Our crews inspect structures, survey sites and support police and fire services. They need a folding camera quadcopter that one person can carry, unfold and fly.

1. We will buy 200 a year. This is a premium product: flight time and dependability come before price.
2. It must fly for 30 minutes with the camera running and land with a fifth of the battery left.
3. Take-off mass, with battery and camera, must not exceed 5 kg.
4. Folded, with camera and propellers fitted, it must go into a case space of 450 × 450 × 300 mm.
5. One person must fold and unfold it by hand, without tools. Nothing may fold in flight.
6. The structure must carry a thrust of 25 N at every rotor.
7. It needs a stabilised 4K camera that looks straight down and 25° above the horizon, and pans 80° to each side. The picture must stay level while the aircraft tilts 30° sideways.
8. It must land on flat ground at 1 m/s without harm, and the camera must never touch the ground.
9. The battery must be changed by hand, without tools. No live contact may lie bare on the aircraft or the battery.
10. A button on the body must cut all drives on the ground.
11. Control and video go over an encrypted radio link. Recordings must come off without opening the body.
12. It works outdoors, in sun and dust, from 0 to 40 °C.
13. A broken arm, motor or propeller must be replaceable with hand tools.

# The design

## What 30 minutes asks for

I budget 3.6 kg, but my count of the pieces comes to about 4.3 kg with the leads. I size for the higher figure, an estimate until the first aircraft is weighed. Each rotor then carries 4.3 × 9.81 / 4 = 10.5 N in hover.

Four 381 mm propellers sweep 0.456 m². The ideal hover power is 42.2^1.5 / √(2 × 1.225 × 0.456) = 259 W. I expect about 520 W from the battery. A 22.2 V, 15 Ah pack holds 333 Wh, and four fifths of that lasts 266 / 520 = 0.51 h, or 31 minutes. That is in air of 15 °C; at 40 °C hover takes 520 × √(313 / 288) = 542 W, which leaves 29 minutes.

| Choice | Taken | Alternative | Why it loses |
|---|---|---|---|
| Propeller | 381 mm | 330 mm | 520 × 381/330 = 600 W: 27 min |
| Battery | 18 cells, 15 Ah, 1.3 kg | 12 cells, 10 Ah, 0.87 kg | lighter, so about 444 W, but 178 Wh usable: 24 min |
| Folded arms | two levels | side by side | each outer arm must pass a 55 mm motor: about 516 mm wide |
| | | end to end | the case leaves arms of about 180 mm, and the propellers run 21 mm from the body |
| Fold lock | over-centre latch | threaded collar | several turns on each arm, and the hand decides the preload |
| Camera | under the nose | under the middle | the front legs stand ahead of it |

## Arms that pass one another

The rotors stand 805 mm apart across and 483 mm along, so 102 mm remains between front and rear discs. Each arm folds 280 mm inward from its motor. Front arms fold back and rear arms forward, along the same side of the body.

The front arms therefore lie at 170 mm and the rear ones at 242 mm. Front motors stand up and rear motors hang down. A motor with its shaft reaches 55.7 mm from its arm's axis, and a fold sleeve has a radius of 13.25 mm. That makes 69 mm, so the 72 mm step leaves at least 3 mm. It also brings all propellers to nearly one height, 210 and 202 mm.

A folded motor comes to rest on a soft pad on the body's shoulder, so a push on it goes into the shell and not through the hinge. The blades swing inward along the arms.

## A fold that must not open

At 25 N the fold carries 25 × 0.28 = 7.0 N·m. Two aluminium sleeves meet face to face, with a 3 mm pin on one side and a latch on the other. A set screw adjusts the latch to about 300 N, 14.8 mm from the axis. When thrust is about to tip the joint, the pin, at 16.4 mm, answers with 271 N. Together they hold 571 N × 13.25 mm = 7.6 N·m before the joint hangs on its rim alone. That is a thin margin, and the motors' 0.6 N·m peak more than uses it up: at three times the torque I estimate for hover, a rotor may pull 3 × 10.5 = 31.5 N, or 8.8 N·m at the fold. The preload must rise to hold that, and hook, pins and lever force have to be worked out for it.

The line of pull passes 1.5 mm inside the lever's pivot, so load keeps the lever shut. Opening takes about 300 × 1.5 / 21 = 21 N at the hook's rear pin. The hook's pin sits under a lip and cannot leave while the lever is down. But the latch has no second catch: each lever needs a spring catch that a finger must release first.

The arms are carbon tubes, 24 × 22 mm. Stress at the root block is 25 × 354 × 12 / 4,787 = 22 MPa, and three times that or more beside the small hole that keys the tube.

## A frame that needs no shell

Each root block is 50 mm high and bolted between two plates. The arm's 25 × 0.369 = 9.2 N·m becomes a pair of 185 N forces in the planes of the plates. Four M3 screws a side take 46 N each, which is 8 MPa of bearing in 2 mm laminate. Front blocks stand between lower and upper plate, rear ones between upper plate and a bridge. Bonded webs and a bulkhead stiffen the box.

I choose phenolic laminate because it does not screen the antennas. It is less stiff than carbon sheet, so frame vibration needs a test.

The shells carry no flight load. The lower one drops off after four screws and the leg clamps.

## A camera kept steady and clear

Three hollow-shaft motors turn the camera in yaw, roll and pitch. Each gives 0.04 N·m, or 0.1 N·m at peak. Yaw is the heaviest duty. The roll motor and the arms, about 70 g some 45 mm behind the axis, pull with 0.07 × 9.81 × 0.045 × sin 30° = 0.015 N·m when the aircraft tilts 30°. Reaching 90°/s in 0.1 s adds about 0.005 N·m. The pitch motor alone would unbalance roll by 0.032 × 9.81 × 0.026 = 0.008 N·m, so the camera sits 12 mm to the other side.

Leads run through the shafts and bored struts. A post at each motor stops the axis before they wind up. Four silicone balls carry the whole unit.

Foam feet give 9 N/mm each. At 1 m/s they yield √(4.3 / 36,000) = 11 mm, or 12 mm with the weight, and the silicone balls sag 6 to 8 mm more. Level, the camera unit stands 50 mm up and keeps about 30 mm. The controller levels it for landing, but a dead stabiliser cannot be levelled, so the legs are sized for a camera turned to its limits. Its lowest corner then stands about 33 mm up, and 33 − 20 = 13 mm remain; on legs 15 mm shorter it could touch. In the same sag the yaw arm's stop lugs, 3 mm above the chin cover, come down past its edge. They sweep a radius of 20.8 mm, so the cover's notch has one of 24 mm; at 19 mm they would tap it.

## Drives, power and leads

The rotor motors make 340 rpm/V, or 0.028 N·m per ampere. Hover asks about 0.2 N·m (an estimate) against 0.4 rated. The 40 A controllers are set to 21.4 A, which gives the 0.6 N·m peak and stays under the 30 A plugs. Four such currents make 86 A, or 88 A with the electronics, for seconds only, against 90 A for the battery plug and 120 A for the pack. Each shaft runs in two 8 × 16 × 5 mm bearings and is held both ways, since front rotors pull and rear ones push.

The pack has sleeved contacts, and the aircraft's pins are dead without it. Phase leads run inside the tubes, with slack at the folds, to a plug in each tube's end. The nose button holds the main switch on; released, it cuts every drive.

Motors, controllers, flight controller, camera, computer, encrypted radio and satellite receiver are bought.

## Pieces at 200 aircraft a year

| Pieces | Material | Process | What it asks of the shape |
|---|---|---|---|
| Shells | ASA | injection moulding | 1.5 mm walls, 0.75° draft |
| Blades, four kinds | PA6-GF30 | injection moulding | 400 of each kind a year |
| Hatch, battery tray, leg sockets | PA12 | nylon powder printing | insert seats in hatch and tray |
| Chin cover; gasket, cushions; mesh | ASA; foam; fabric | laser cutting | flat outlines |
| Frame and motor plates | phenolic laminate | routing | rounded inside corners |
| Root blocks, sleeves, levers, motor mounts and caps, camera arms | 6061-T6 | milling, anodising | access from few sides |
| Latch hooks, hubs, hub plates | 7075-T6 | milling, anodising | as above |
| Standoffs, masts, spacers, stop posts | 6061-T6 | turning | plain 6 mm bar |
| Fold bushes; blade bushes | phosphor bronze; stainless 303 | turning | |
| Stabiliser plate; cradle | 6061-T6; 5052-H32 | laser cutting; also one bend | |
| Power board | FR4 | four-layer board | |

## Building and mending it

The upper deck is built first, then the wired lower deck closes the frame. The stabiliser, wired on the bench, slides in from the nose. Shells and legs follow, then folds, arms, motors and propellers, and last battery and hatch. Tubes are clamped and keyed, so a new arm comes out upright without a jig.

## Check against the brief

| Need | Verdict |
|---|---|
| 30 min with reserve | Missed at 40 °C, with 29 min: 31 min expected at 15 °C, and anything above 533 W in hover misses. A larger pack within the 5 kg, and room for it, have to be worked out, then tested at 0 °C too, where cells give less |
| 5 kg | Met on the 4.3 kg estimate, though over my own 3.6 kg budget; to be weighed |
| Folded size | Met: about 406 × 386 × 274 mm in 450 × 450 × 300, latches left open |
| Folding by hand, safe in flight | Missed: no tools needed, but the latch lacks its second catch, which has to be worked out, and is to be tested under vibration |
| 25 N a rotor | Missed: holds on paper by 8% at the fold, which is too little; hook, pins and lever have to be worked out for the higher preload, which is then to be tested |
| Camera angles | Travel met in level flight, and looking ahead in a 30° sideways tilt: 90° down, 30° up, 90° pan, 35° roll, with stops 3° further. Missed when panned aside in that tilt, which takes up to 30° off the reach up or down: the pitch axis must reach 90 + 30 = 120° down and 25 + 30 = 55° up, and the room for camera and leads, a new place for the stop post, and a view past the belly, which stands in the way of a sideways look above atan(60 / 80) = 37°, have to be worked out. The view is missed even in level flight: at 25° up, the line of sight reaches the front propellers' height 130 / tan 25° = 279 mm out, inside their discs from about 54° of pan. Camera or front rotors need a new place, or the buyer must say whether blades may cross the picture, which is not answered yet |
| Landing | Met on paper: the camera clears by about 30 mm when level and 13 mm when turned to its limits, and its yaw lugs pass through the chin cover's notch; to be tested |
| Battery change, bare contacts | Met: thumb screw, strap, shrouded plug |
| Stop button | Met in the wiring: released, it opens the main switch ahead of all four speed controllers; the cut at full current is to be tested |
| Radio, recordings | Met: encrypted radio, USB-C port in the side |
| 0 to 40 °C, sun and dust | To be tested: the body is vented, not sealed, and only the hatch's vent has a mesh. Meshes for the belly's vents, and the heat inside at 40 °C in the sun, have to be worked out first |
| Repair | Met: clamps, screws and plugs |
| Cost | Not costed |

Weak spots I accept:
- Only friction holds a folded arm.
- There is no protection for flight in rain.

Open points, not yet in the model that follows; all hold up its release:
- Firmer latches with a lever catch, before anyone flies it
- Camera pitch travel, and the view past the belly, the propellers and, with a wide lens near the end of the pan, a front leg
- A larger battery pack
- Meshes for the belly's vents, and the heat inside at 40 °C in the sun

design.py (build123d, millimetres) builds the pieces and their assembly, and ends with product, the parts list, where each made piece names the folder of its shop programs. Its other words: bodies: what moves as one, the first standing still; joins: how the copies of a body hold; joints: a tree, each at 0 in the pose drawn; stops: copies that meet at the end of a range; followers: pushed along until they touch; cables: drawn only; order: each copy with the way it comes from, and how far; show: about six seconds of the product at work; yearly: how many are made in a year; spec: the ratings, loads, sizes and flows of such a product; drives: what moves each axis; tools: tool points with their payload; balances: it walks, flies, swims or balances. Part 1 of 4:

FILE: design.py
"""Folding camera quadcopter. x to the right, y toward the nose, z up; the origin lies under the middle of the rotors."""

from functools import cache
from math import acos, atan, cos, degrees, hypot, pi, radians, sin, sqrt, tan

from build123d import *


# ---- Layout ----
ROTOR_X, ROTOR_Y = 402.5, 241.5
SWEEP = 20  # of each arm, off the x axis
FRONT_Z, REAR_Z = 170, 242  # arm axes
FOLD_AT, ROOT_AT, FAIRING_AT = 280, 369, 311.5  # along the arm, inward from the motor
TUBE_D, TUBE_BORE = 24, 22  # roll-wrapped carbon tube, ground to h8
CLAMP_BORE, SHOULDER_BORE, LEAD_IN = TUBE_D + 0.03, 21, 0.3
KEY_D, KEY_L, KEY_HOLE, TUBE_STEP = 2, 3, 2.05, 3  # headed screws in holes of the tubes clock root block and sleeves, and a step at the tube's end the motor
KEY_HEAD, KEY_SEAT = (4, 0.5), TUBE_BORE / 2 + 0.25 + KEY_L  # drawn down on its seat, the screw ends within the tube's wall
CLEAR = {2: 2.2, 2.5: 2.7, 3: 3.4}
PITCH = {2: 0.4, 2.5: 0.45, 3: 0.5, 4: 0.7}
INSERT_D, INSERT_L = 4, 5

# ---- Body ----
TOP_Z, WALL, DRAFT = 267, 1.5, 0.75
BELLY_Z = 140
NOSE_Y, TAIL_Y, WAIST, WAIST_ENDS, SHOULDER = 189, -187, 84.5, (82, -71), 97
BODY_PLAN = [(55, NOSE_Y), (72, 191), (86, 191), (SHOULDER, 177), (SHOULDER, 95), *[(WAIST, y) for y in WAIST_ENDS], (SHOULDER, -84), (SHOULDER, -173), (83.5, TAIL_Y)]
BODY_SECTION = [(80, BELLY_Z), (100, 161), (100, 244), (78.5, TOP_Z)]
BODY_SIDE = [(-181, BELLY_Z), (181, BELLY_Z), (196, 155), (196, 258), (180, TOP_Z), (-183, TOP_Z), (-193, 257), (-193, 152)]
PLAN_R, CROWN_R, HIP_R = 4, 5, 17  # the blends at the upright corners, round the flat top, and at its two front corners
BELLY_R, BELLY_HIP_R = 5, 8  # round the flat belly, and at its four corners
CORNER_R = WALL / 2  # in the shells' inside corners
TUBE_WAY_R, SHUT_OFF = TUBE_D / 2 + 0.4, 5  # the notches for the tubes, and the lean of their flanks at the parting
FAIRINGS, FAIRING_L, FAIRING_EDGE = {1: (22, 20), -1: (18, 21)}, 44, 4.5  # half width and half height, in front and at the rear
NEST, LIP_H, LIP_TAB = WALL + 0.35, 2, 10  # the lower shell nests in the upper one
SIDE_SCREWS, SIDE_SCREW_Z = (64, -17), 253
END_SCREW_X, END_SCREW_RISE, NUT_SHANK = 40, 5, 4.2
PORT_Z, PORT_CAP, PORT_THREAD, PORT_DEPTH = 239, 14, 12, 14
HATCH_W, HATCH_L, HATCH_Y, HATCH_R, HATCH_T, HATCH_GAP = 113, 261, 4.5, 4, 1.5, 0.5
LEDGE_W, GASKET_T, GASKET_GAP = 3.5, 3, 2  # soft foam (4 kPa), squeezed by a third, against rattle; the body is vented, not sealed
RIB_H, RIB_PLAY, GUIDE_H, GUIDE_LEAD, GUIDE_ENDS = 3.5, 0.2, 12, 2, (-88, 120)
TOE_X, TOE_W, TOE_L, TOE_T, HATCH_TILT = 30, 20, 5, 2.5, 4
HATCH_Z = TOP_Z - HATCH_T
LEDGE_Z = HATCH_Z - GASKET_GAP
VENT = [(0, 89), (31.7, 58), (26, 43), (10, 58), (0, 46.5)]  # right half of the chevron
VENT_PITCH, VENT_SLOT, VENT_SLOTS = 5.9, 4.4, 11
MESH_W, MESH_L, MESH_T, MESH_Y = 76, 58, 0.4, 66
KNOB_Y, KNOB_D, KNOB_RIM = -81, 20.5, 1.7
KNOB_H, KNOB_NECK, KNOB_THREAD, KNOB_INSERT, KNOB_NUT = 4, 2.5, 4, (5, 4), 6.4
REST = (20, 8, 1.5)  # the pads on the shoulders that the folded motors lie against
BUTTON_Z, BUTTON_D, BUTTON_THREAD, BUTTON_DEPTH = 230, 19, 16, 22  # in the nose

# ---- Frame ----
PLATE_T, PLATE_HALF = 2, 79.5
BLOCK_L, BLOCK_W, BLOCK_OUT = 30, 36, 15
BLOCK_IN = (REAR_Z - FRONT_Z - PLATE_T) / 2  # from the tube's axis to the upper plate
BLOCK_SCREWS, BLOCK_SLIT_Z, BLOCK_STOP, BLOCK_WINDOW = (12, 15), -5, 1.5, (18, 23, 5.5)
SLIT = 0.8
DECK_Z, CEILING_Z = FRONT_Z - BLOCK_OUT, FRONT_Z + BLOCK_IN  # the faces of the plates that look at each other
LOWER_Z, UPPER_DECK_Z, BRIDGE_Z = DECK_Z - PLATE_T, CEILING_Z + PLATE_T, REAR_Z + BLOCK_OUT
WEB_X, WEB_ENDS, WEB_TABS, TAB_L = 76, (-168, 92), (-150, -70, 0, 80), 14
BULKHEAD_Y, BULKHEAD_HALF, BULKHEAD_TABS = -118, 37, (-20, 20)
STANDOFF_D, STANDOFF_L, MAST_L, SPACER_L, STANDOFF_THREAD = 6, CEILING_Z - DECK_Z, 36, 10, 8
STANDOFFS = [(70, 63), (69, -143), (49, -169)]
LEG_ROOTS, LEG_TURN, LEG_LEAN = [(60, 86), (60, -156)], 35, 20
LEG_D, LEG_BORE, LEG_L, LEG_WALL, LEG_SLOT, LEG_SPIGOT = 12, 10, 193, 1.7, (-1, 26, 16), 10  # the slot's x, length and width
LEG_NOSE, LEG_EAR, LEG_EAR_HALF = 13, (-9.5, 8.5), 5.5  # the clamp, across and down the leg from the belly
FOOT_R, FOOT_PAD, FOOT_NECK = 12, 20, 14
GROMMET_HOLE, GROMMET_BORE, ACCESS_D = 18, 15, 6.5

# ---- Battery and avionics ----
BATTERY, BATTERY_Y, BATTERY_SEAT = (96, 162, 46), 12, 4  # eighteen 21700 cells in two layers, seven across and two along, and their board
TRAY_PLAY, TRAY_H, TRAY_SCREWS = 0.5, 22, [(54, 48), (54, -45)]
STRAP_Y, STRAP_W, STRAP_T = 23, 20, 1.2
CONTACT, LOOP_X, LOOP_Y = (4.5, 7), -38.5, 150  # the XT90's pins; where the pack's leads leave it, and how far they loop into the nose
SOCKET_Y, SOCKET_BODY, SOCKET_SCREW, SOCKET_FLANGE, SOCKET_DROP, SOCKET_RISE, PLUG_H, POLE_X = 110, (22, 11), 15, 4, 8, 4, 19, 5.5
# width, height, length in the socket and outside it: XT90, MR30, JST GH of four, five and six poles, JST SH of four poles, MMCX, USB-C
PLUGS = {"Battery plug": (18, 8, 8, PLUG_H), "Phase plug": (12, 4.2, 5, 3), "Lead plug": (6.3, 4.2, 3, 2.7), "Button plug": (7.5, 4.2, 3, 2.7), "Wide plug": (8.8, 4.2, 3, 2.7),
         "Bus plug": (5, 2.8, 3, 2), "Coax plug": (3, 3, 3, 4), "Data plug": (8.3, 2.5, 6, 10)}
PLUG_GRIP, PHASE_SOCKET, PHASE_AT = 0.02, (13.4, 5.4, 12), -44  # each motor is plugged inside the end of its tube
CUSHION_L, CUSHION_GRIP = 6, 0.4
BOARD, BOARD_T, BOARD_R, BOARD_SCREWS = (112, 52), 1.6, 3, (51.5, 21.5)
BOARD_Z = DECK_Z + SPACER_L
FEED_PADS, OUTLET_Y, OUTLET_PITCH, SIGNAL_X, SIGNAL_H = (7, 16), 17, 5, 51, 6
OUTLET_BODY, OUTLET_NOSE, OUTLET_L, OUTLET_H = 8, 6, 21, 5.2  # XT30PW, and its plug
SIGNAL_PLUGS = {"flight": (-SIGNAL_X, 6), "radio": (-SIGNAL_X, -8), "stabiliser": (SIGNAL_X, 11), "button": (SIGNAL_X, 0), "computer": (SIGNAL_X, -11)}
# Each pin-out on the board has its own number of poles, JST GH: four for 12 V, five for the button, six for the flight controller (Pixhawk power port)
SIGNAL_PITCH, SIGNAL_POLES = 1.25, {"flight": 6, "radio": 4, "stabiliser": 4, "button": 5, "computer": 4}
SIGNAL_PIECES = {4: "Signal plug", 5: "Button connector", 6: "Controller connector"}
ESC, ESC_X, ESC_Y, ESC_SCREW = (24, 34, 17), 24, 73, 11
PILOT, PILOT_Y, PILOT_DAMPERS = (64, 40, 14), -8, (36, 14)
DAMPER_H, DAMPERS = 10, {"Damper": (14, 6), "Controller damper": (9, 4)}  # ball and neck; the stabiliser swings on them at 21 Hz, the flight controller at 25
COMPUTER, COMPUTER_Y, COMPUTER_SCREWS = (62, 56, 24), -147, (25, 22)
RADIO, RADIO_AT, RADIO_SCREW = (28, 52, 12), (-58, -70), 20
ANTENNA, ANTENNA_Y, ANTENNA_UP, FIN_T = (1.2, 60, 18), 28, 33, 1.2
GNSS_D, GNSS_H, GNSS_Y, GNSS_EAR = 40, 13, -160, 25
BELLY_VENTS = [(COMPUTER_Y, 48), (0, 48), (45, 32)]  # middle and length of each row of slots
FLOW, FLOW_Y, FLOW_SCREW = (22, 24, 9), -61, 8
STEADY, STEADY_Y, STEADY_SCREW = (30, 22, 10), 102, 10

# ---- Camera stabiliser ----
CAMERA_Y, CAMERA_Z, CAMERA, LENS_D, LENS_L, CAMERA_SCREW = 146, 80, (44, 48, 44), 32, 12, 12
CAMERA_X, CAMERA_BACK = -12, 3  # off the roll axis, to balance the pitch motor, and behind the pitch axis, to balance the lens
GYRO, GYRO_EAR = (14, 14, 5), 1.6
GIMBAL_DAMPERS, GIMBAL_PLATE_T = (23, 19), PLATE_T
SERVO_D, SERVO_L, SERVO_STATOR, SERVO_BORE, SERVO_PCD, SERVO_HOLE = 28, 16, 7, 8, 19, 2.9
ROLL_FACE, PITCH_FACE, YAW_FACE = 45, 18, DECK_Z + DAMPER_H - SERVO_L - CAMERA_Z  # the faces of the rotors, from where the axes meet
YOKE_T, YOKE_R, SEAT_FILLET, PROFILE_FILLET, MOUTH_FILLET = 4, 12.5, 3.2, 5.2, 1.6
YAW_HUB_Z, YAW_HUB_WALL, YAW_HUB_FLOOR = 51, 1.5, 3
STRUT, STRUT_BORE, STRUT_AT, STRUT_END, RIB_FOOT = 11, 8, 26.5, 10, 9.5  # the arms' square struts, bored for the leads; each crosses its motor's back so far off the axis
YAW_SLOPE, ROLL_SLOPE, ROLL_STRUT_X = 30, 24, 12
CABLE_BUSHES, CABLE_BORE = {2: "Cable bush", 3: "Middle cable bush", 4: "Long cable bush"}, 6.4  # one for each thickness of seat
LINERS, LINER_BORE, LINER_OUT = {"Yaw liner": 69, "Roll liner": 34}, 7, 1  # the lengths of sleeving in the struts
CRADLE_T, CRADLE_W, CRADLE_BEND = 3, 16, 4
STOP_AT, STOP_L, STOP_EAR, STOP_LUG = 18, SERVO_L + CRADLE_T, 4.5, (20, 4)  # a post beside each motor stands between two lugs on the arm that it turns
# joint: range from stop to stop, 3 degrees past the controller's at each end; axis; the post's angle on the motor
GIMBAL_AXES = {"camera yaw": ([-93, 93], (0, 0, 1), 90), "camera roll": ([-38, 38], (0, 1, 0), 180), "camera pitch": ([-93, 33], (1, 0, 0), 180)}
CHIN = [(38, 181), (53, 166), (53, 112), (27, 86), (27, 68)]  # right half of the belly's opening, which passes the whole stabiliser
CHIN_T, CHIN_LAP, CHIN_FRONT, CHIN_NOTCH, CHIN_POSTS, DECK_NOTCH = 1, 2, 179, 48, [(30, CAMERA_Y), (23, 106)], SERVO_D + 6

# ---- Fold and latch: x along the arm from the parting, y toward the latch ----
SLEEVE_D, SLEEVE_L, SLEEVE_STOP = 26.5, 30, 2
EAR_L, EAR_Y, EAR_HALF, EAR_SCREW_Y, EAR_SCREWS = 8, -17.8, 3, -15.5, (24, 28)
SAW_D, SAW_Y, SAW_END = 25, -23.5, 19
PIVOT_Y, KNUCKLE_R, PIVOT_D = -16.4, 3, 3
FORK_L, FORK_HALF, FORK_GAP, TONGUE_L, TONGUE_HALF = 4.5, 15, 6.5, 4, 6  # heights
BUSH_D, BUSH_L, BUSH_LEAD_IN, BUSH_FLANGE = 4, 5, 0.2, (5.5, 0.4)
KEY_X, KEY_LAND, KEY_LAND_END = 8.5, 5, 11.5  # the key screw's seat behind the knuckle
KEEPER, KEEPER_Y, KEEPER_HALF, KEEPER_SLOT, KEEPER_THROAT, DRAW_L = (-6.5, -1.5), 18.4, 3.8, 3, -4, 3
LATCH_HALF, LATCH_GAP, LEVER_T, LATCH_PIN_D, LEVER_HOLE = 7, 4.1, 8, 2.5, 2.55
NOSE_PIN, LEVER_PIVOT, HOOK_PIN = (-5.75, 14.8), (5, 16.5), (26, 15.4)  # the lever's pivot lies 1.5 outside the line of pull: about 20 N at the tab opens it
LUG, EYE_R, NOSE_R, HOOK_EYE_R = (2, 7.6), 2.1, 2.05, 2.3
HOOK_BACK, HOOK_STRIP, HOOK_TIP = -8.5, (18.8, 20.8), 31
LEVER_SWING, LEVER_OPEN, HOOK_SWING, HOOK_OPEN = 95, 60, 150, 60
PRELOAD = 0.04  # the latch screw is set 0.8 turn past touching, for 300 N, and threadlocked; the hook is drawn without that stretch
RUN, BOND, SPRUNG = 0.03, 0.03, 0.08  # play of a running and of a bonded seat; a coiled spring pin is drawn so much over its size

# ---- Motor mount: x outward from the motor's axis, z toward the motor ----
COLLAR, COLLAR_SPLIT, COLLAR_TOP, COLLAR_FLAT, COLLAR_HALF, FLANGE_TOP = (-67, -31), 0.5, 14.3, 5, 13.8, 5.5
COLLAR_SCREWS, COLLAR_SCREW_Y, COLLAR_LUG_R, HEAD_SEAT = (-61, -38.5), 14.7, 3.2, 5
COLLAR_WINDOW = (-50, 8, 14, 5)  # x, y, length, width
MOUNT_FRAME = [(-41, 13), (-39, 17.8), (-26, 21.3), (-6, 21), (10, 23.5), (30.5, 19), (30.5, 11.5), (27, 5)]
MOUNT_WINDOW = [(COLLAR[1], 8.5), (10, 21), (21.5, 14.5), (24.5, 0)]
PLATE_SCREWS = [(-24.3, 17.5), (26.2, 15.2)]
MOTOR_PLATE = [(-24.5, 9), (-27.7, 14), (-27.7, 20.3), (-6, 20.5), (10, 23), (30, 18.5), (30, 11), (33.5, 7.5)]
MOTOR_PLATE_T, MOTOR_PCD = 2.5, 25  # four M3 on a 25 mm circle
MOTOR_Z = MOTOR_PLATE_T - COLLAR_SPLIT
PHASE_Z = MOTOR_Z + 1.8  # where the motor's leads leave it

# ---- Motor, from its mounting face, and propeller ----
MOTOR_D, BELL_TOP, VANE_H, SPOKES, SHAFT_D, SHAFT_END = 55, 24.5, 2, 12, 8, 53.7
BASE_D, BASE_RIM = MOTOR_D - 1, 4
BEARING_D, BEARING_W, BEARINGS_AT = 16, 5, (3, 14.5)  # 688
HUB_SEAT, DRIVE_PIN_Y, HUB_NUT_H = 33, 6, 8  # the shaft stands two pitches out of the nut, ISO 7042
HUB_T, HUB_R, HUB_END_R, HUB_BOSS_D, BLADE_PIVOT, HUB_GAP = 2.5, 9, 5.5, 16, 23.5, 5.2
SHAFT_THREAD = SHAFT_END - HUB_SEAT - HUB_T - HUB_GAP  # 13: it runs two pitches past the nut's seat, and leaves the hub a plain shank
HUB_WINDOW = [(9.5, 3.7), (17, 2.8)]
BLADE_BUSH_D, BLADE_BUSH_BORE, WASHER_T, ROOT_T, ROOT_R, ROOT_END = 5, 3.1, 0.5, 4, 6, 44
BLADE_PITCH, BLADE_CAMBER, BLADE_LAND = 165, 0.04, 0.7  # a 15 x 6.5 inch propeller, flatter at the root, which folds over the motor
BLADE_STEPS = [0, 0.08, 0.18, 0.35, 0.56, 0.78, 1]  # along a section's splines
BLADE_SWING = {1: (-115, 121), -1: (-112, 118)}  # of the front and the rear blades, until they meet the hub
# radius, slim edge, full edge, thickness, share of the pitch
BLADE_ROOT = [(30, 5, 5, 2.2, 0.12), (35, 8.4, 7.2, 2.7, 0.3), (39.5, 10.5, 11.8, 3, 0.46), (44, 12.8, 16.4, 3.1, 0.59), (48.5, 14, 19.6, 3.2, 0.69), (53, 13.8, 20.6, 3.2, 0.76)]
BLADE_SPAN = [BLADE_ROOT[-1], (80, 12.2, 17.7, 2.8, 0.95), (115, 10.2, 14, 2.3, 1), (150, 8.2, 10.3, 1.9, 1), (190.5, 6, 6, 1.4, 1)]
# name: side of the full edge (+y is 1), turn seen from above (anticlockwise is 1). Diagonal rotors turn alike
BLADES = {"Front blade CCW": (-1, 1), "Front blade CW": (1, -1), "Rear blade CW": (-1, -1), "Rear blade CCW": (1, 1)}
# name: side, end, blade, angle of the propeller
ARMS = {"front right": (1, 1, "Front blade CCW", 73.3), "front left": (-1, 1, "Front blade CW", 96.7),
        "rear right": (1, -1, "Rear blade CW", 108.3), "rear left": (-1, -1, "Rear blade CCW", 71.7)}

UP = (Align.CENTER, Align.CENTER, Align.MIN)
DOWN = (Align.CENTER, Align.CENTER, Align.MAX)
FLIP = Rot(180, 0, 0)


# ---- Places that several pieces share ----
def both_x(points):
    return [(side * p[0], *p[1:]) for p in points for side in (1, -1)]


def both_y(points):
    return [(p[0], side * p[1]) for p in points for side in (1, -1)]


def corners(x, y, at_y=0):
    return both_x([(x, at_y + y), (x, at_y - y)])


def closed_x(half):
    """The whole outline from its half at +x."""
    return [*half, *[(-x, y) for x, y in half[::-1] if x]][::-1]


def closed_y(half):
    """The whole outline from its half at +y."""
    return [*half, *[(x, -y) for x, y in half[::-1] if y]][::-1]


def on_circle(d, count=4, start=45):
    return [(d / 2 * cos(radians(start + k * 360 / count)), d / 2 * sin(radians(start + k * 360 / count))) for k in range(count)]


def arm_frame(side, end):
    """At the motor on the tube's axis: x outward, z toward the motor."""
    heading = Rot(0, 0, end * (SWEEP if side > 0 else 180 - SWEEP))
    return Pos(side * ROTOR_X, end * ROTOR_Y, FRONT_Z) * heading if end > 0 else Pos(side * ROTOR_X, end * ROTOR_Y, REAR_Z) * heading * FLIP


def hinge_frame(side, end, inward):
    """On the arm's axis, with y away from the waist."""
    return arm_frame(side, end) * Pos(-inward, 0, 0) * (Rot(0, 0, 0) if side > 0 else FLIP)


def block_screws(end):
    spots = [arm_frame(side, end) * Pos(x - ROOT_AT, y, 0) for side in (1, -1) for x, y in corners(*BLOCK_SCREWS)]
    return [(s.position.X, s.position.Y) for s in spots]


LEGS = [Pos(side * x, y, BELLY_Z) * Rot(0, 0, (1 if y > 0 else -1) * (LEG_TURN if side > 0 else 180 - LEG_TURN)) for x, y in LEG_ROOTS for side in (1, -1)]
POSTS = both_x(STANDOFFS)
LEG_TOP_X = (BELLY_Z - CEILING_Z) * tan(radians(LEG_LEAN))  # where a leg's axis meets the upper plate
LEG_PLANS = [Pos(0, 0, -BELLY_Z) * leg for leg in LEGS]
RISER_Y = -(ROTOR_Y - (ROTOR_X - ESC_X) * tan(radians(SWEEP)))  # where the rear motor leads pass the upper plate
GROMMETS = [(ESC_X, RISER_Y), (-ESC_X, RISER_Y), (0, GNSS_Y + GNSS_D / 2 + 8), (30, SOCKET_Y - 2)]
ESC_SCREWS = [(x, y + d) for x, y in corners(ESC_X, ESC_Y) for d in (ESC_SCREW, -ESC_SCREW)]
RADIO_SCREWS = [(RADIO_AT[0], RADIO_AT[1] + d) for d in (RADIO_SCREW, -RADIO_SCREW)]
FLOW_SCREWS = [(0, FLOW_Y + d) for d in (FLOW_SCREW, -FLOW_SCREW)]
UNIT_SCREWS = [*ESC_SCREWS, *RADIO_SCREWS, *corners(*COMPUTER_SCREWS, COMPUTER_Y), *both_x([(STEADY_SCREW, STEADY_Y)]), *corners(*BOARD_SCREWS)]
GIMBAL_SEATS, PILOT_SEATS = corners(*GIMBAL_DAMPERS, CAMERA_Y), corners(*PILOT_DAMPERS, PILOT_Y)
FLOW_WAY = (-6, FLOW_Y + FLOW[1] / 2 + 8)
LEG_AXIS = Rot(0, -LEG_LEAN, 0) * FLIP  # z down the leg
FOOT_AT = (BELLY_Z - FOOT_R) / cos(radians(LEG_LEAN)) + FOOT_R - FOOT_PAD  # the tube's end


def outline(points, radius=0.0, inset=0.0):
    with BuildSketch() as sketch:
        Polygon(*points, align=None)
        if radius:
            fillet(sketch.vertices(), radius)
        if inset:
            offset(amount=-inset)
    return sketch.sketch


def windows(rows, radius):
    """Rounded openings, each x, y, width, length."""
    with BuildSketch() as sketch:
        for x, y, width, length in rows:
            with Locations((x, y)):
                RectangleRounded(width, length, radius)
    return sketch.sketch


# ---- Shells and hatch ----
def parting_z(y):
    """The shells part through the front and the rear tubes, and on a slope along the waist."""
    return FRONT_Z + (REAR_Z - FRONT_Z) * min(max((WAIST_ENDS[0] - y) / (WAIST_ENDS[0] - WAIST_ENDS[1]), 0), 1)


def wall_inset(y, z, way):
    """How far the outside of the upper (way 1) or the lower shell (-1) lies within the body's plan."""
    return (0 if way > 0 else NEST) + way * (z - parting_z(y)) * tan(radians(DRAFT))


def plan_at(z, way):
    ring, points = [Vector(p) for p in closed_x(BODY_PLAN)], []
    for before, corner, after in zip(ring[-1:] + ring, ring, ring[1:] + ring[:1]):
        a, b = [Vector(0, 0, 1).cross(run).normalized() for run in (corner - before, after - corner)]
        points.append(tuple(corner + (a + b) * wall_inset(corner.Y, z, way) / (1 + a.dot(b)))[:2])
    return points


def sloped(left, left_flat, right_flat, right, to_z, inset):
    """The section of the flat top or belly, with the slope on each side run on to that height."""
    ends = [(flat[0] + (far[0] - flat[0]) * (to_z - flat[1]) / (far[1] - flat[1]), to_z) for far, flat in ((left, left_flat), (right, right_flat))]
    return outline([*ends, right_flat, left_flat][::1 if to_z < left_flat[1] else -1], inset=inset)


def crown(inset):
    """The upper shell's flat top and its four slopes, which are blended into it, and at the nose into each other."""
    with BuildPart() as part:
        extrude(Plane.XZ * sloped(*[(-x, z) for x, z in BODY_SECTION[2:]], *BODY_SECTION[:1:-1], BELLY_Z, inset), 500, both=True)
        extrude(Plane.YZ * sloped(*BODY_SIDE[6:2:-1], BELLY_Z, inset), 500, both=True, mode=Mode.INTERSECT)
        fillet([edge for edge in part.edges() if edge.center().Y > 0 and edge.bounding_box().size.Z > 1], HIP_R - inset)
        fillet(part.faces().sort_by(Axis.Z)[-1].edges(), CROWN_R - inset)
    return part.part


def belly(inset):
    """The lower shell's flat belly and its four slopes, all blended."""
    with BuildPart() as part:
        extrude(Plane.XZ * sloped(*[(-x, z) for x, z in BODY_SECTION[1::-1]], *BODY_SECTION[:2], TOP_Z, inset), 500, both=True)
        extrude(Plane.YZ * sloped(BODY_SIDE[-1], *BODY_SIDE[:3], TOP_Z, inset), 500, both=True, mode=Mode.INTERSECT)
        fillet([edge for edge in part.edges() if edge.bounding_box().size.Z > 1], BELLY_HIP_R - inset)
        fillet(part.faces().sort_by(Axis.Z)[0].edges(), BELLY_R - inset)
    return part.part


def creases(shape):
    """The edges at which two faces meet at an angle."""
    normals = {}
    for face in shape.faces():
        for edge in face.edges():
            normals.setdefault(edge, []).append(face.normal_at(edge @ 0.5))
    return [edge for edge in shape.edges() if normals[edge][0].get_angle(normals[edge][-1]) > 5]


@cache
def hull(way, inset=0.0):
    """The skin of a shell with its four root fairings, or the room that lies so far inside it. Where walls meet, the inside corner is rounded with half the wall, and the outside with one wall more."""
    start = Plane((0, 0, FRONT_Z - 1 if way > 0 else REAR_Z + LIP_TAB + 1), x_dir=(way, 0, 0), z_dir=(0, 0, way))
    with BuildPart() as part:
        extrude(start * outline(plan_at(start.origin.Z, way), PLAN_R, inset), 115, taper=DRAFT)
        add(crown(inset) if way > 0 else belly(inset), mode=Mode.INTERSECT)
        fillet([edge for edge in creases(part.part) if not start.contains(edge @ 0.5)], CORNER_R + WALL - inset)
        add([arm_frame(side, end) * Pos(-FAIRING_AT, 0, 0) * fairing(*FAIRINGS[end], inset, way * end) for side, end, *_ in ARMS.values()])
        roots = part.edges(Select.NEW)
        split(bisect_by=start)
        fillet([edge for edge in creases(part.part) if not start.contains(edge @ 0.5) and any(root.distance_to(edge @ 0.5) < 0.01 for root in roots)], CORNER_R + inset)
    return part.part


def fairing(half_width, half_height, inset, lean):
    with BuildPart() as part:
        with BuildSketch(Plane.YZ.offset(-FAIRING_L)):
            RectangleRounded(2 * (half_width - inset), 2 * (half_height - inset), min(half_width, half_height) - 1 - inset)
        extrude(amount=FAIRING_L + 1)
        split(bisect_by=Plane.YZ.offset(-inset).rotated((0, -lean * DRAFT, 0)), keep=Keep.BOTTOM)
        fillet(part.faces().sort_by(Axis.X)[-1].edges(), FAIRING_EDGE - inset)
    return part.part


def below_parting(rise=0.0):
    with BuildPart() as part:
        with BuildSketch(Plane.YZ):
            Polygon(*[(y, parting_z(y) + rise) for y in (250, *WAIST_ENDS, -250)], (-250, 0), (250, 0), align=None)
        extrude(amount=150, both=True)
    return part.part


def below_lip():
    """The lower shell's rim rises past the parting, and further for the end screws, but not at the fairings."""
    with BuildPart() as part:
        add(below_parting(LIP_H))
        for y in (NOSE_Y, TAIL_Y):
            with BuildSketch(Plane.XZ.offset(-y)):
                with Locations(*both_x([(END_SCREW_X, parting_z(y))])):
                    Trapezoid(22, LIP_TAB, 65, align=(Align.CENTER, Align.MIN))
            extrude(amount=30, both=True)
        for side, end, *_ in ARMS.values():
            frame = arm_frame(side, end) * Pos(-FAIRING_AT, 0, 0) * (Rot(0, 0, 0) if end > 0 else FLIP)
            with BuildSketch(Plane(frame * Plane.YZ.location)):
                Trapezoid(2 * FAIRINGS[end][0] + 6, 2 * LIP_H, 120, align=(Align.CENTER, Align.MIN))
            extrude(amount=FAIRING_L, both=True, mode=Mode.SUBTRACT)
    return part.part


FAIRING_ENDS = [Plane(arm_frame(side, end) * Pos(-FAIRING_AT, 0, 0) * Plane.YZ.location) for side, end, *_ in ARMS.values()]  # x level, z outward


def tube_way():
    """The notches of both shells round a tube: round, with flanks that run out straight to the parting."""
    lean = radians(SHUT_OFF)
    with BuildSketch() as sketch:
        Circle(TUBE_WAY_R)
        x, y = TUBE_WAY_R * cos(lean), TUBE_WAY_R * sin(lean)
        Polygon(*closed_x([(x, y), (TUBE_WAY_R / cos(lean), 0), (x, -y)]), align=None)
    return sketch.sketch


def tube_ways():
    with BuildPart() as part:
        with BuildSketch(*FAIRING_ENDS):
            add(tube_way())
        extrude(amount=5, both=True)
    return part.part


def wall_plane(x, y, z, out):
    """On the outside of the upper shell, over the point x, y of the plan, looking out."""
    out = Vector(*out).normalized()
    return Plane(Vector(x, y, z) - out * wall_inset(y, z, 1), x_dir=Vector(0, 0, 1).cross(out), z_dir=out)


SIDE_PLANES = [wall_plane(side * WAIST, y, SIDE_SCREW_Z, (side, 0)) for y in SIDE_SCREWS for side in (1, -1)]
END_PLANES = [wall_plane(x, y, parting_z(y) + END_SCREW_RISE, (0, y)) for x, y in both_x([(END_SCREW_X, NOSE_Y), (END_SCREW_X, TAIL_Y)])]
END_GAP = NEST - WALL - 2 * END_SCREW_RISE * tan(radians(DRAFT))  # between the shells, at these screws
PORT_FACE = Vector(*BODY_PLAN[4]), Vector(*BODY_PLAN[5])
PORT = Plane(wall_plane(*tuple((PORT_FACE[0] + PORT_FACE[1]) / 2)[:2], PORT_Z, (PORT_FACE[0] - PORT_FACE[1]).cross(Vector(0, 0, 1))).location * Rot(-DRAFT, 0, 0))
BUTTON = Plane(wall_plane(0, NOSE_Y, BUTTON_Z, (0, 1)).location * Rot(-DRAFT, 0, 0))


def hatch_outline(inset):
    with BuildSketch() as sketch:
        with Locations((0, HATCH_Y)):
            RectangleRounded(HATCH_W - 2 * inset, HATCH_L - 2 * inset, max(HATCH_R - inset, 1.5))
    return sketch.sketch


OPENING, OPENING_X = (HATCH_Y - HATCH_L / 2 + LEDGE_W, HATCH_Y + HATCH_L / 2 - LEDGE_W), HATCH_W / 2 - LEDGE_W  # rear and front edge, and half width


def hatch_frame():
    """The ledge for the hatch, which hangs from a flange that lies within the top"""
    with BuildPart() as part:
        extrude(Pos(0, 0, LEDGE_Z - WALL) * hatch_outline(-WALL), TOP_Z - LEDGE_Z, taper=-DRAFT)
        fillet(part.faces().sort_by(Axis.Z)[0].edges(), CORNER_R + WALL)
        extrude(Pos(0, 0, TOP_Z - WALL) * hatch_outline(-2 * WALL), WALL / 2)
        fillet(part.faces().filter_by(Plane.XY).sort_by(Axis.Z)[1].inner_wires()[0].edges(), CORNER_R)
        extrude(Pos(0, 0, LEDGE_Z - WALL) * hatch_outline(LEDGE_W), TOP_Z - LEDGE_Z + WALL, mode=Mode.SUBTRACT)
    return part.part


def hatch_rebate():
    with BuildPart() as part:
        extrude(Pos(0, 0, LEDGE_Z) * hatch_outline(0), TOP_Z - LEDGE_Z + 1, taper=-DRAFT)
        fillet(part.faces().sort_by(Axis.Z)[0].edges(), CORNER_R)
    return part.part


def make_upper_shell():
    with BuildPart() as part:
        add(hull(1))
        add([below_parting(), hull(1, WALL), tube_ways()], mode=Mode.SUBTRACT)
        add(hatch_frame())
        add(hatch_rebate(), mode=Mode.SUBTRACT)
        with Locations(*SIDE_PLANES, *END_PLANES):
            Cylinder(CLEAR[3] / 2, 3 * WALL, mode=Mode.SUBTRACT)
        with Locations(PORT):
            Cylinder(PORT_THREAD / 2 + 0.1, 4 * WALL, mode=Mode.SUBTRACT)
        with Locations(BUTTON):
            Cylinder(BUTTON_THREAD / 2 + 0.25, 4 * WALL, mode=Mode.SUBTRACT)
    return part.part


def leg_slot(margin=0.0):
    """The opening that a leg's socket, with its clamp, passes from above."""
    x, length, width = LEG_SLOT
    with BuildSketch() as sketch:
        with Locations((x, 0)):
            SlotOverall(length + 2 * margin, width + 2 * margin)
    return sketch.sketch


def belly_openings():
    """For the legs, for a key to reach the screws of the units, for the whole stabiliser to pass, for the flow sensor and the cooling air."""
    with BuildPart() as part:
        with BuildSketch(Plane.XY.offset(BELLY_Z)):
            add([leg * leg_slot(0.5) for leg in LEG_PLANS])
            with Locations(*UNIT_SCREWS):
                Circle(ACCESS_D / 2)
            add(outline(closed_x(CHIN), 5))
            with Locations((0, FLOW_Y)):
                RectangleRounded(FLOW[0] + 2, FLOW[1] - 6, 3)
            for y, length in BELLY_VENTS:
                with Locations((0, y)):
                    with GridLocations(8, 0, 5, 1):
                        SlotOverall(length, 4, rotation=90)
        extrude(amount=LOWER_Z - BELLY_Z + 1)
    return part.part


def make_lower_shell():
    with BuildPart() as part:
        add(hull(-1))
        add(below_lip(), mode=Mode.INTERSECT)
        add([hull(-1, WALL), tube_ways()], mode=Mode.SUBTRACT)
        add(belly_openings(), mode=Mode.SUBTRACT)
        with Locations(*END_PLANES):
            Cylinder(NUT_SHANK / 2, 6 * WALL, mode=Mode.SUBTRACT)
    return part.part


def make_chin_cover():
    """Hangs under the lower plate, and closes the belly's opening from within. The stabiliser slides into its notch from the nose."""
    with BuildPart() as part:
        with BuildSketch():
            add(outline(closed_x(CHIN), 5, -CHIN_LAP))
            with Locations((0, CHIN_FRONT)):
                Rectangle(2 * SHOULDER, CHIN_NOTCH, align=(Align.CENTER, Align.MIN), mode=Mode.SUBTRACT)
            add([nose_notch(CHIN_NOTCH), drilled({CLEAR[3]: both_x(CHIN_POSTS), ACCESS_D: both_x([(STEADY_SCREW, STEADY_Y), (ESC_X, ESC_Y + ESC_SCREW)])})], mode=Mode.SUBTRACT)
            with Locations((0, ESC_Y + ESC_SCREW)):
                with GridLocations(8, 0, 3, 1):
                    SlotOverall(22, 4, rotation=90, mode=Mode.SUBTRACT)
        extrude(amount=CHIN_T)
    return part.part


def make_hatch():
    """Stands on its underside. Its toes go under the front ledge, and the thumb screw draws it down onto the bridge."""
    ledge, boss, side, front = LEDGE_Z - WALL - HATCH_Z, HATCH_Z - BRIDGE_Z - PLATE_T, OPENING_X - RIB_PLAY, OPENING[1] - RIB_PLAY
    with BuildPart() as part:
        extrude(hatch_outline(HATCH_GAP), HATCH_T)
        with BuildSketch():
            with Locations((0, MESH_Y)):
                with GridLocations(VENT_PITCH, 0, VENT_SLOTS, 1):
                    Rectangle(VENT_SLOT, MESH_L)
            Polygon(*closed_x(VENT), align=None, mode=Mode.INTERSECT)
        extrude(amount=HATCH_T, mode=Mode.SUBTRACT)
        # ribs, guides that lean in to find the opening, toes, and the screw's boss
        with BuildSketch():
            add(hatch_outline(LEDGE_W + RIB_PLAY))
            add(hatch_outline(LEDGE_W + RIB_PLAY + WALL), mode=Mode.SUBTRACT)
            with Locations((0, 0), (0, KNOB_Y)):
                Rectangle(2 * side - WALL, WALL)
        extrude(amount=-RIB_H)
        with BuildSketch(Plane.XZ.offset(-GUIDE_ENDS[0])):
            guide = [(side, 0), (side - WALL, 0), (side - WALL, ledge), (side - GUIDE_LEAD - 0.9, -GUIDE_H), (side - GUIDE_LEAD, -GUIDE_H), (side, ledge)]
            for hand in (1, -1):
                Polygon(*[(hand * x, z) for x, z in guide][::hand], align=None)
        extrude(amount=GUIDE_ENDS[0] - GUIDE_ENDS[1])
        with BuildSketch(*[Plane.YZ.offset(x) for x in (TOE_X, -TOE_X)]):
            top = ledge - 0.05
            Polygon((front, 0), (front - 2 * TOE_T, 0), (front - TOE_T, top - TOE_T), (front + TOE_L, top - TOE_T), (front + TOE_L, top - 1.5), (front + TOE_L / 2, top), (front, top), align=None)
        extrude(amount=TOE_W / 2, both=True)
        with Locations((0, KNOB_Y, 0)):
            Cylinder(KNOB_INSERT[0], boss, align=DOWN)
            Cylinder(KNOB_THREAD / 2 + 0.25, boss, align=DOWN, mode=Mode.SUBTRACT)
        with Locations((0, KNOB_Y, HATCH_T)):
            Cylinder(KNOB_INSERT[0] / 2, KNOB_INSERT[1], align=DOWN, mode=Mode.SUBTRACT)
    return part.part


def make_hatch_gasket():
    with BuildPart() as part:
        extrude(hatch_outline(HATCH_GAP), GASKET_T)
        extrude(hatch_outline(LEDGE_W - 0.1), GASKET_T, mode=Mode.SUBTRACT)
    return part.part


def make_vent_mesh():
    with BuildPart() as part:
        with BuildSketch():
            RectangleRounded(MESH_W, MESH_L, 4)
        extrude(amount=MESH_T)
    return part.part


def make_leg_socket():
    """From the belly. Shut in between both plates, with a spigot in each; the tube runs up to its top, and a clamp below keeps it in."""
    deck, ceiling, radius = DECK_Z - BELLY_Z, CEILING_Z - BELLY_Z, LEG_D / 2 + LEG_WALL
    across = Plane(LEG_AXIS * Plane.XZ.location)  # x across the leg, y down it
    with BuildPart() as part:
        with BuildSketch(Plane(LEG_AXIS).offset(LEG_NOSE)):
            Circle(radius)
        extrude(amount=-LEG_NOSE - ceiling - LEG_D)
        split(bisect_by=Plane.XY.offset(ceiling), keep=Keep.BOTTOM)
        with Locations((LEG_TOP_X, 0, ceiling)):
            Cylinder(LEG_SPIGOT / 2, PLATE_T - 0.2, align=UP)
        chamfer(part.faces().sort_by(Axis.Z)[-1].edges(), 0.6)
        extrude(Pos(0, 0, deck) * leg_slot(), -PLATE_T)
        extrude(Pos(0, 0, deck) * leg_slot(WALL), WALL)
        with BuildSketch(across):
            with Locations((LEG_EAR[0] + 2.5, LEG_EAR[1])):
                SlotCenterToCenter(5, 8)
        extrude(amount=LEG_EAR_HALF, both=True)
        with BuildSketch(across):
            with Locations(LEG_EAR):
                Circle(CLEAR[3] / 2)
            with Locations((0, -42)):
                SlotOverall(34, 8, rotation=90)
        extrude(amount=radius + 1, both=True, mode=Mode.SUBTRACT)
        with BuildSketch(across):
            with Locations((0, LEG_NOSE)):
                Rectangle(2 * radius, LEG_NOSE + 6, align=(Align.MAX, Align.MAX))
        extrude(amount=0.6, both=True, mode=Mode.SUBTRACT)
        with Locations(LEG_AXIS * Pos(0, 0, FOOT_AT - LEG_L)):
            Cylinder(LEG_D / 2 + 0.1, LEG_L, align=UP, mode=Mode.SUBTRACT)
        with Locations(LEG_AXIS * Pos(0, 0, LEG_NOSE)):
            Cone(LEG_D / 2, LEG_D / 2 + 0.7, 0.7, align=DOWN, mode=Mode.SUBTRACT)
    return part.part


def tab_slots(spots, turn):
    with BuildSketch() as sketch:
        with Locations(*spots):
            SlotCenterToCenter(TAB_L, PLATE_T + 0.1, rotation=turn)
    return sketch.sketch


WEB_SLOTS, BULKHEAD_SLOTS = both_x([(WEB_X, y) for y in WEB_TABS]), [(x, BULKHEAD_Y) for x in BULKHEAD_TABS]
LOWER_PLATE_HOLES = {CLEAR[3]: [*block_screws(1), *POSTS, *UNIT_SCREWS, *FLOW_SCREWS, *both_x(CHIN_POSTS)], DAMPERS["Damper"][1]: GIMBAL_SEATS}
UPPER_PLATE_HOLES = {CLEAR[3]: [*block_screws(1), *block_screws(-1), *POSTS, *both_x([*TRAY_SCREWS, (SOCKET_SCREW, SOCKET_Y), (GNSS_EAR, GNSS_Y)])],
                     DAMPERS["Controller damper"][1]: PILOT_SEATS}
BRIDGE_HOLES = {CLEAR[3]: block_screws(-1), KNOB_NUT: [(0, KNOB_Y)]}


def drilled(holes):
    with BuildSketch() as sketch:
        for d, spots in holes.items():
            with Locations(*spots):
                Circle(d / 2)
    return sketch.sketch


def block_windows(*ends):
    """The root blocks' own windows, carried on through the plates that they are bolted to."""
    with BuildSketch() as sketch:
        with Locations(*[Pos(side * ROTOR_X, end * ROTOR_Y) * Rot(0, 0, side * end * SWEEP) * Pos(-side * ROOT_AT, 0) for side in (1, -1) for end in ends]):
            RectangleRounded(*BLOCK_WINDOW)
    return sketch.sketch


def nose_notch(width):
    """Round the yaw motor, and open to the nose."""
    with BuildSketch() as sketch:
        with Locations((0, NOSE_Y)):
            SlotCenterToCenter(2 * (NOSE_Y - CAMERA_Y), width, rotation=90)
    return sketch.sketch


def make_lower_plate():
    with BuildPart() as part:
        with BuildSketch():
            add(outline(closed_x([(31, 172), (36, 148), (72, 141), (PLATE_HALF, 110), (PLATE_HALF, -170), (70, -178)]), 5))
            add(windows([(0, -2.5, 74, 81), (0, 68, 22, 40), (0, COMPUTER_Y, 38, 50), (0, -103, 70, 22), (56, -68, 28, 74), (*RADIO_AT, 22, 30),
                         *both_x([(ESC_X, ESC_Y, 16, 12), (ESC_X, -ESC_Y, 20, 12), (56, 42, 28, 28), (55, -123, 28, 26), (61, 0, 18, 28)])], 5), mode=Mode.SUBTRACT)
            add([tab_slots(WEB_SLOTS, 90), drilled(LOWER_PLATE_HOLES), *[leg * leg_slot(0.1) for leg in LEG_PLANS]], mode=Mode.SUBTRACT)
            add([nose_notch(DECK_NOTCH), block_windows(1)], mode=Mode.SUBTRACT)
        extrude(amount=PLATE_T)
    return part.part


def make_upper_plate():
    with BuildPart() as part:
        with BuildSketch():
            add(outline(closed_x([(40, 134), (70, 142), (PLATE_HALF, 110), (PLATE_HALF, -170), (70, -176)]), 5))
            add(windows([(0, 56, 60, 80), (0, -48, 68, 34), (0, PILOT_Y, 56, 36), (0, GNSS_Y + 1, 32, 20), (0, -80, 26, 18),
                         *both_x([(55, -14, 28, 42), (44, -78, 50, 14), (64, ANTENNA_Y, 12, 26), (56, -59, 28, 12), (41, 48, 12, 22), (62, -159, 18, 18), (37, -162, 12, 16)])], 5), mode=Mode.SUBTRACT)
            add([tab_slots(WEB_SLOTS, 90), tab_slots(BULKHEAD_SLOTS, 0), drilled(UPPER_PLATE_HOLES), block_windows(1, -1)], mode=Mode.SUBTRACT)
            with Locations((0, SOCKET_Y)):
                RectangleRounded(SOCKET_BODY[0] + 0.6, SOCKET_BODY[1] + 0.6, 2, mode=Mode.SUBTRACT)
            with Locations(*both_x([(TRAY_HALF + WALL + STRAP_T / 2, STRAP_Y)])):
                SlotCenterToCenter(STRAP_W + 1, 3.2, rotation=90, mode=Mode.SUBTRACT)
            with Locations(*GROMMETS):
                Circle(GROMMET_HOLE / 2, mode=Mode.SUBTRACT)
            with Locations(*[leg * Pos(LEG_TOP_X, 0) for leg in LEG_PLANS]):
                Circle(LEG_SPIGOT / 2 + 0.1, mode=Mode.SUBTRACT)
        extrude(amount=PLATE_T)
    return part.part


def make_bridge():
    """Ties the tops of the rear root blocks together; its tongue takes the hatch's screw."""
    block = arm_frame(1, -1) * Pos(-ROOT_AT, 0, 0)
    pad = [(block * Pos(x * (BLOCK_L / 2 + 0.5), y * (BLOCK_W / 2 + 0.5), 0)).position for x, y in ((-1, -1), (1, -1), (1, 1), (-1, 1))]
    with BuildPart() as part:
        with BuildSketch():
            add(outline(closed_x([(7, KNOB_Y + 7.5), (22, -99), *[(p.X, p.Y) for p in pad], (25, BULKHEAD_Y - 5)]), 3.2))
            add([tab_slots(BULKHEAD_SLOTS, 0), drilled(BRIDGE_HOLES), block_windows(-1)], mode=Mode.SUBTRACT)
        extrude(amount=PLATE_T)
    return part.part


def tabbed(ends, tabs):
    """A web as high as a root block, with a tab for the plate above and one for the plate below at each place."""
    with BuildSketch() as sketch:
        with Locations((sum(ends) / 2, STANDOFF_L / 2)):
            RectangleRounded(ends[1] - ends[0], STANDOFF_L, 2)
        with Locations(*[(x, STANDOFF_L / 2) for x in tabs]):
            Rectangle(TAB_L, STANDOFF_L + 2 * PLATE_T)
        with Locations(*[(x + side * (TAB_L / 2 + 1.2), y) for x in tabs for side in (1, -1) for y in (0, STANDOFF_L)]):
            Circle(1.2, mode=Mode.SUBTRACT)
    return sketch.sketch


def make_bulkhead():
    """Bonded between upper plate and bridge, it makes one beam of the rear roots. Lies flat: x across the body, y up."""
    with BuildPart() as part:
        with BuildSketch():
            add(tabbed((-BULKHEAD_HALF, BULKHEAD_HALF), BULKHEAD_TABS))
            with Locations(*[(x, STANDOFF_L / 2) for x in BULKHEAD_TABS]):
                Circle(10, mode=Mode.SUBTRACT)
        extrude(amount=PLATE_T)
    return part.part

def make_side_web():
    """Lies flat: x along the body, y up from the lower plate."""
    with BuildPart() as part:
        with BuildSketch():
            add(tabbed(WEB_ENDS, WEB_TABS))
            for k, x in enumerate(range(WEB_ENDS[0] + 30, WEB_ENDS[1] - 20, 34)):
                with Locations(Pos(x, STANDOFF_L / 2) * Rot(0, 0, 180 * k)):
                    add(outline([(-29, 18), (0, -22), (29, 18)], 4), mode=Mode.SUBTRACT)
        extrude(amount=PLATE_T)
    return part.part


def tapped_hole(d, thread, drilled):
    """From z = 0 down: the thread at its major diameter, and the tap drill's way beyond it."""
    core = (d - PITCH[d]) / 2
    with BuildPart() as part:
        with BuildSketch(Plane.XZ):
            Polygon((0, 0), (0, -drilled - core * tan(radians(20))), (core, -drilled), (core, -thread), (d / 2, -thread), (d / 2, 0), align=None)
        revolve(axis=Axis.Z)
    return part.part


BLOCK_THREAD, CLAMP_THREAD, KEY_RECESS = 7.5, 19.5, KEY_HEAD[0] + 0.3


def make_root_block():
    """x along the tube, z toward the upper plate; the slit is at +y."""
    with BuildPart() as part:
        with Locations((0, 0, -BLOCK_OUT)):
            Box(BLOCK_L, BLOCK_W, BLOCK_OUT + BLOCK_IN, align=UP)
        with BuildSketch(Plane.YZ):
            Circle(SHOULDER_BORE / 2)
            with Locations((0, 24)):
                RectangleRounded(24, 18, 5.5)
        extrude(amount=BLOCK_L, both=True, mode=Mode.SUBTRACT)
        with BuildSketch(Plane.YZ.offset(BLOCK_STOP - BLOCK_L / 2)):
            Circle(CLAMP_BORE / 2)
        extrude(amount=BLOCK_L, mode=Mode.SUBTRACT)
        chamfer(part.faces().sort_by(Axis.X)[-1].edges().filter_by(GeomType.CIRCLE).sort_by(SortBy.RADIUS)[-1], LEAD_IN)
        with BuildSketch(Plane.XZ):
            with Locations((0, 10.5)):
                RectangleRounded(BLOCK_WINDOW[0], 43, 5.5)
        extrude(amount=BLOCK_W, both=True, mode=Mode.SUBTRACT)
        with BuildSketch():
            RectangleRounded(*BLOCK_WINDOW)
        extrude(amount=BLOCK_IN, both=True, mode=Mode.SUBTRACT)
        with Locations((0, BLOCK_W / 2, BLOCK_SLIT_Z - SLIT)):
            Box(BLOCK_L, 18, SLIT, align=UP, mode=Mode.SUBTRACT)
        with Locations((BLOCK_SCREWS[0], 0, 0)):
            Cylinder(KEY_D / 2, BLOCK_OUT, align=DOWN, mode=Mode.SUBTRACT)
        with Locations((BLOCK_SCREWS[0], 0, -KEY_SEAT)):
            Cylinder(KEY_RECESS / 2, BLOCK_OUT - KEY_SEAT, align=DOWN, mode=Mode.SUBTRACT)
        with Locations(*[(x, y, BLOCK_IN) for x, y in corners(*BLOCK_SCREWS)]):
            add(tapped_hole(3, BLOCK_THREAD, BLOCK_THREAD + 1.5), mode=Mode.SUBTRACT)
        for x, y in corners(*BLOCK_SCREWS):
            with Locations(Pos(x, y, -BLOCK_OUT) * FLIP):
                thread = CLAMP_THREAD if y > 0 else BLOCK_THREAD
                add(tapped_hole(3, thread, thread + 1.5), mode=Mode.SUBTRACT)
                if y > 0:
                    Cylinder(CLEAR[3] / 2, BLOCK_OUT + BLOCK_SLIT_Z, align=DOWN, mode=Mode.SUBTRACT)
    return part.part


def make_standoff(length=STANDOFF_L):
    with BuildPart() as part:
        Cylinder(STANDOFF_D / 2, length, align=UP)
        chamfer(part.edges().filter_by(GeomType.CIRCLE), LEAD_IN)
        if length > 3 * STANDOFF_THREAD:
            with Locations(Pos(0, 0, length), FLIP):
                add(tapped_hole(3, STANDOFF_THREAD, STANDOFF_THREAD + 1.5), mode=Mode.SUBTRACT)
        else:
            Cylinder(1.5, length, align=UP, mode=Mode.SUBTRACT)
    return part.part


def make_receiver_mast():
    return make_standoff(MAST_L)


def make_board_spacer():
    return make_standoff(SPACER_L)


TRAY_HALF = BATTERY[0] / 2 + TRAY_PLAY
WING_SEATS = [plane.offset(-WALL - 0.02).location for plane in SIDE_PLANES]
WING_FOOT, WING_TIP = (TRAY_HALF + 14, 0), (WAIST - 2 * WALL - 1, SIDE_SCREW_Z - UPPER_DECK_Z - 4)
WING_LEAN = degrees(atan((WING_TIP[0] - WING_FOOT[0]) / WING_TIP[1]))
# on the tray, between the slanting edges of two wings: x outward and down, z up the edge
FINS = [Rot(0, 0, 90 - 90 * side) * Pos(WING_FOOT[0], 0, 0) * Rot(0, WING_LEAN, 0) * Pos(0, 0, ANTENNA_UP) for side in (1, -1)]


def make_battery_tray():
    """Stands on the upper plate; its wings carry the upper shell, and a fin between each pair an antenna."""
    tip_x, top = WING_TIP[0], WING_TIP[1] + 6
    with BuildPart() as part:
        with Locations((0, BATTERY_Y)):
            Box(2 * (TRAY_HALF + WALL), BATTERY[1] + 2 * (TRAY_PLAY + WALL), TRAY_H, align=UP)
        fillet(part.edges().filter_by(Axis.Z), 4)
        with BuildSketch(Plane.XY.offset(BATTERY_SEAT)):
            with Locations((0, BATTERY_Y)):
                RectangleRounded(2 * TRAY_HALF, BATTERY[1] + 2 * TRAY_PLAY, 2.5)
        extrude(amount=TRAY_H, mode=Mode.SUBTRACT)
        chamfer(part.faces().sort_by(Axis.Z)[-1].inner_wires()[0].edges(), 0.7)
        extrude(windows([(0, 63, 88, 54), (0, PILOT_Y + 3, 88, 72), (0, -55.5, 88, 19)], 5), BATTERY_SEAT, mode=Mode.SUBTRACT)
        extrude(Plane.XZ * windows([(x, 12, 36, 12) for x in (-21, 21)], 4), BATTERY[1], both=True, mode=Mode.SUBTRACT)
        extrude(Plane.YZ * windows([(-3, 12, 20, 12), (-31, 12, 18, 12), (79, 12, 20, 12)], 4), BATTERY[0], both=True, mode=Mode.SUBTRACT)
        with BuildSketch(*[Plane.XZ.offset(-y) for y in SIDE_SCREWS]):
            for side in (1, -1):
                wing = [(TRAY_HALF + 1, 0), WING_FOOT, WING_TIP, (tip_x, top), (tip_x - 6, top), (TRAY_HALF + 1, TRAY_H - 2)]
                Polygon(*[(side * x, z) for x, z in wing][::side], align=None)
        extrude(amount=1.2, both=True)
        with Locations(*[Pos(0, sum(SIDE_SCREWS) / 2, 0) * fin for fin in FINS]):
            Box(FIN_T, SIDE_SCREWS[0] - SIDE_SCREWS[1], ANTENNA[2], align=(Align.MAX, Align.CENTER, Align.CENTER))
        with Locations(*[Pos(0, 0, -UPPER_DECK_Z) * seat for seat in WING_SEATS]):
            Cylinder(INSERT_D, INSERT_L + 4, align=DOWN)
            Cylinder(INSERT_D / 2, INSERT_L + 2, align=DOWN, mode=Mode.SUBTRACT)
        with BuildSketch():
            for x, y in both_x(TRAY_SCREWS):
                with Locations((x, y)):
                    Circle(4.2)
                with Locations((x * (TRAY_HALF + 3) / abs(x), y)):
                    Rectangle(5, 6)
        extrude(amount=INSERT_L + 3)
        with Locations(*both_x(TRAY_SCREWS)):
            Cylinder(INSERT_D / 2, INSERT_L + 3, align=UP, mode=Mode.SUBTRACT)
    return part.part


def make_power_board():
    with BuildPart() as part:
        with BuildSketch():
            RectangleRounded(*BOARD, BOARD_R)
            with Locations(*corners(*BOARD_SCREWS)):
                Circle(1.6, mode=Mode.SUBTRACT)
            with Locations(*both_x([FEED_PADS])):
                Circle(2.2, mode=Mode.SUBTRACT)
            with Locations(*corners(ESC_X, OUTLET_Y)):
                with GridLocations(OUTLET_PITCH, 0, 2, 1):
                    Circle(0.95, mode=Mode.SUBTRACT)
        extrude(amount=BOARD_T)
    return part.part


# ---- Fold and latch ----
def key_land():
    """The section of the key screw's seat, whose flanks run out into the barrel."""
    radius, half = SLEEVE_D / 2, KEY_LAND / 2
    leaving = atan(half / KEY_SEAT) + acos(radius / hypot(half, KEY_SEAT))
    return closed_y([(-KEY_SEAT, half), (-radius * cos(leaving), radius * sin(leaving))])


def sleeve(way, knuckle_l):
    """A slit barrel with its clamping ears, which runs from the parting toward way * x."""
    with BuildPart() as part:
        with BuildSketch(Plane.YZ):
            Circle(SLEEVE_D / 2)
        extrude(amount=way * SLEEVE_L)
        extrude(Plane.YZ.offset(way * knuckle_l) * outline(key_land()), KEY_LAND_END - knuckle_l, dir=(way, 0, 0))
        with Locations((way * (SLEEVE_L - EAR_L / 2), EAR_Y / 2, 0)):
            Box(EAR_L, -EAR_Y, 2 * EAR_HALF)
        with Locations(*[(way * x, EAR_SCREW_Y, 0) for x in EAR_SCREWS]):
            Cylinder(CLEAR[2] / 2, EAR_HALF, align=UP, mode=Mode.SUBTRACT)
            Cylinder(1, EAR_HALF, align=DOWN, mode=Mode.SUBTRACT)
        with BuildSketch():
            with Locations((way * (SAW_END + SLEEVE_L / 2), SAW_Y)):
                SlotCenterToCenter(SLEEVE_L, SAW_D)
        extrude(amount=SLIT / 2, both=True, mode=Mode.SUBTRACT)
        with Locations((way * KEY_X, 0, 0)):
            Cylinder(KEY_D / 2, SLEEVE_D, rotation=(90, 0, 0), align=UP, mode=Mode.SUBTRACT)
    return part.part


def sleeve_bore(way):
    profile = [(0, 0), (0, SHOULDER_BORE / 2 + LEAD_IN), (LEAD_IN, SHOULDER_BORE / 2), (SLEEVE_STOP, SHOULDER_BORE / 2), (SLEEVE_STOP, CLAMP_BORE / 2),
               (SLEEVE_L - LEAD_IN, CLAMP_BORE / 2), (SLEEVE_L, CLAMP_BORE / 2 + LEAD_IN), (SLEEVE_L, 0)]
    with BuildPart() as part:
        with BuildSketch():
            Polygon(*[(way * x, r) for x, r in profile][::-way], align=None)
        revolve(axis=Axis.X)
    return part.part


def knuckle(length):
    """The plan of a knuckle: round about the pivot, and fast to its barrel over that length."""
    with BuildSketch() as sketch:
        with Locations((0, PIVOT_Y)):
            Circle(KNUCKLE_R)
        with Locations((length / 2, PIVOT_Y - KNUCKLE_R)):
            Rectangle(abs(length), 12, align=(Align.CENTER, Align.MIN))
    return sketch.sketch


def fork():
    """Its cheeks grip 16 mm of the pin, dry, against the bushes' 11, so that the pin stays with them. They slope down to the barrel."""
    back, brow = PIVOT_Y - KNUCKLE_R, PIVOT_Y + KNUCKLE_R
    with BuildPart() as part:
        extrude(knuckle(-FORK_L), FORK_HALF, both=True)
        extrude(Plane.YZ * outline(closed_y([(back, FORK_HALF), (brow, FORK_HALF), (0, FORK_HALF + brow)])), FORK_L, both=True, mode=Mode.INTERSECT)
    return part.part


def heel(pivot, radius, swing):
    """A flat on an eye, which comes to lie on the barrel after that swing, and ends it: where it leaves the round, where it begins, and its corner"""
    reach, facing, hand = abs(pivot[1]) - SLEEVE_D / 2, radians(90 + swing), -1 if pivot[1] > 0 else 1
    leaving, drop = facing - acos(radius / reach), radius + reach * sin(facing)
    points = [(radius * cos(leaving), radius * sin(leaving)), (reach * cos(facing), reach * sin(facing)), (reach * cos(facing) + drop * tan(facing), -radius), (0, -radius), (0, 0)]
    return [(pivot[0] + x, pivot[1] + hand * y) for x, y in points][::hand]


def make_inner_sleeve():
    """Carries the fork, and the keeper, whose lip holds the hook's pin down on the tip of the latch screw."""
    with BuildPart() as part:
        add(sleeve(-1, FORK_L))
        add(fork())
        with Locations((0, -SLEEVE_D / 2, 0)):
            Box(2 * FORK_L, 12, 2 * FORK_GAP, align=(Align.CENTER, Align.MAX, Align.CENTER), mode=Mode.SUBTRACT)
        with BuildSketch():
            with Locations((sum(KEEPER) / 2, KEEPER_Y / 2)):
                Rectangle(KEEPER[1] - KEEPER[0], KEEPER_Y)
            with Locations((KEEPER_THROAT - 5, NOSE_PIN[1])):
                SlotOverall(10, KEEPER_SLOT, mode=Mode.SUBTRACT)
        extrude(amount=KEEPER_HALF, both=True)
        with Locations((KEEPER[1], NOSE_PIN[1], 0)):
            Cylinder(1.25, KEEPER[1] - NOSE_PIN[0], rotation=(0, 90, 0), align=DOWN, mode=Mode.SUBTRACT)
        with Locations((0, PIVOT_Y, 0)):
            Cylinder(PIVOT_D / 2, 2 * FORK_HALF, mode=Mode.SUBTRACT)
        add(sleeve_bore(-1), mode=Mode.SUBTRACT)
    return part.part
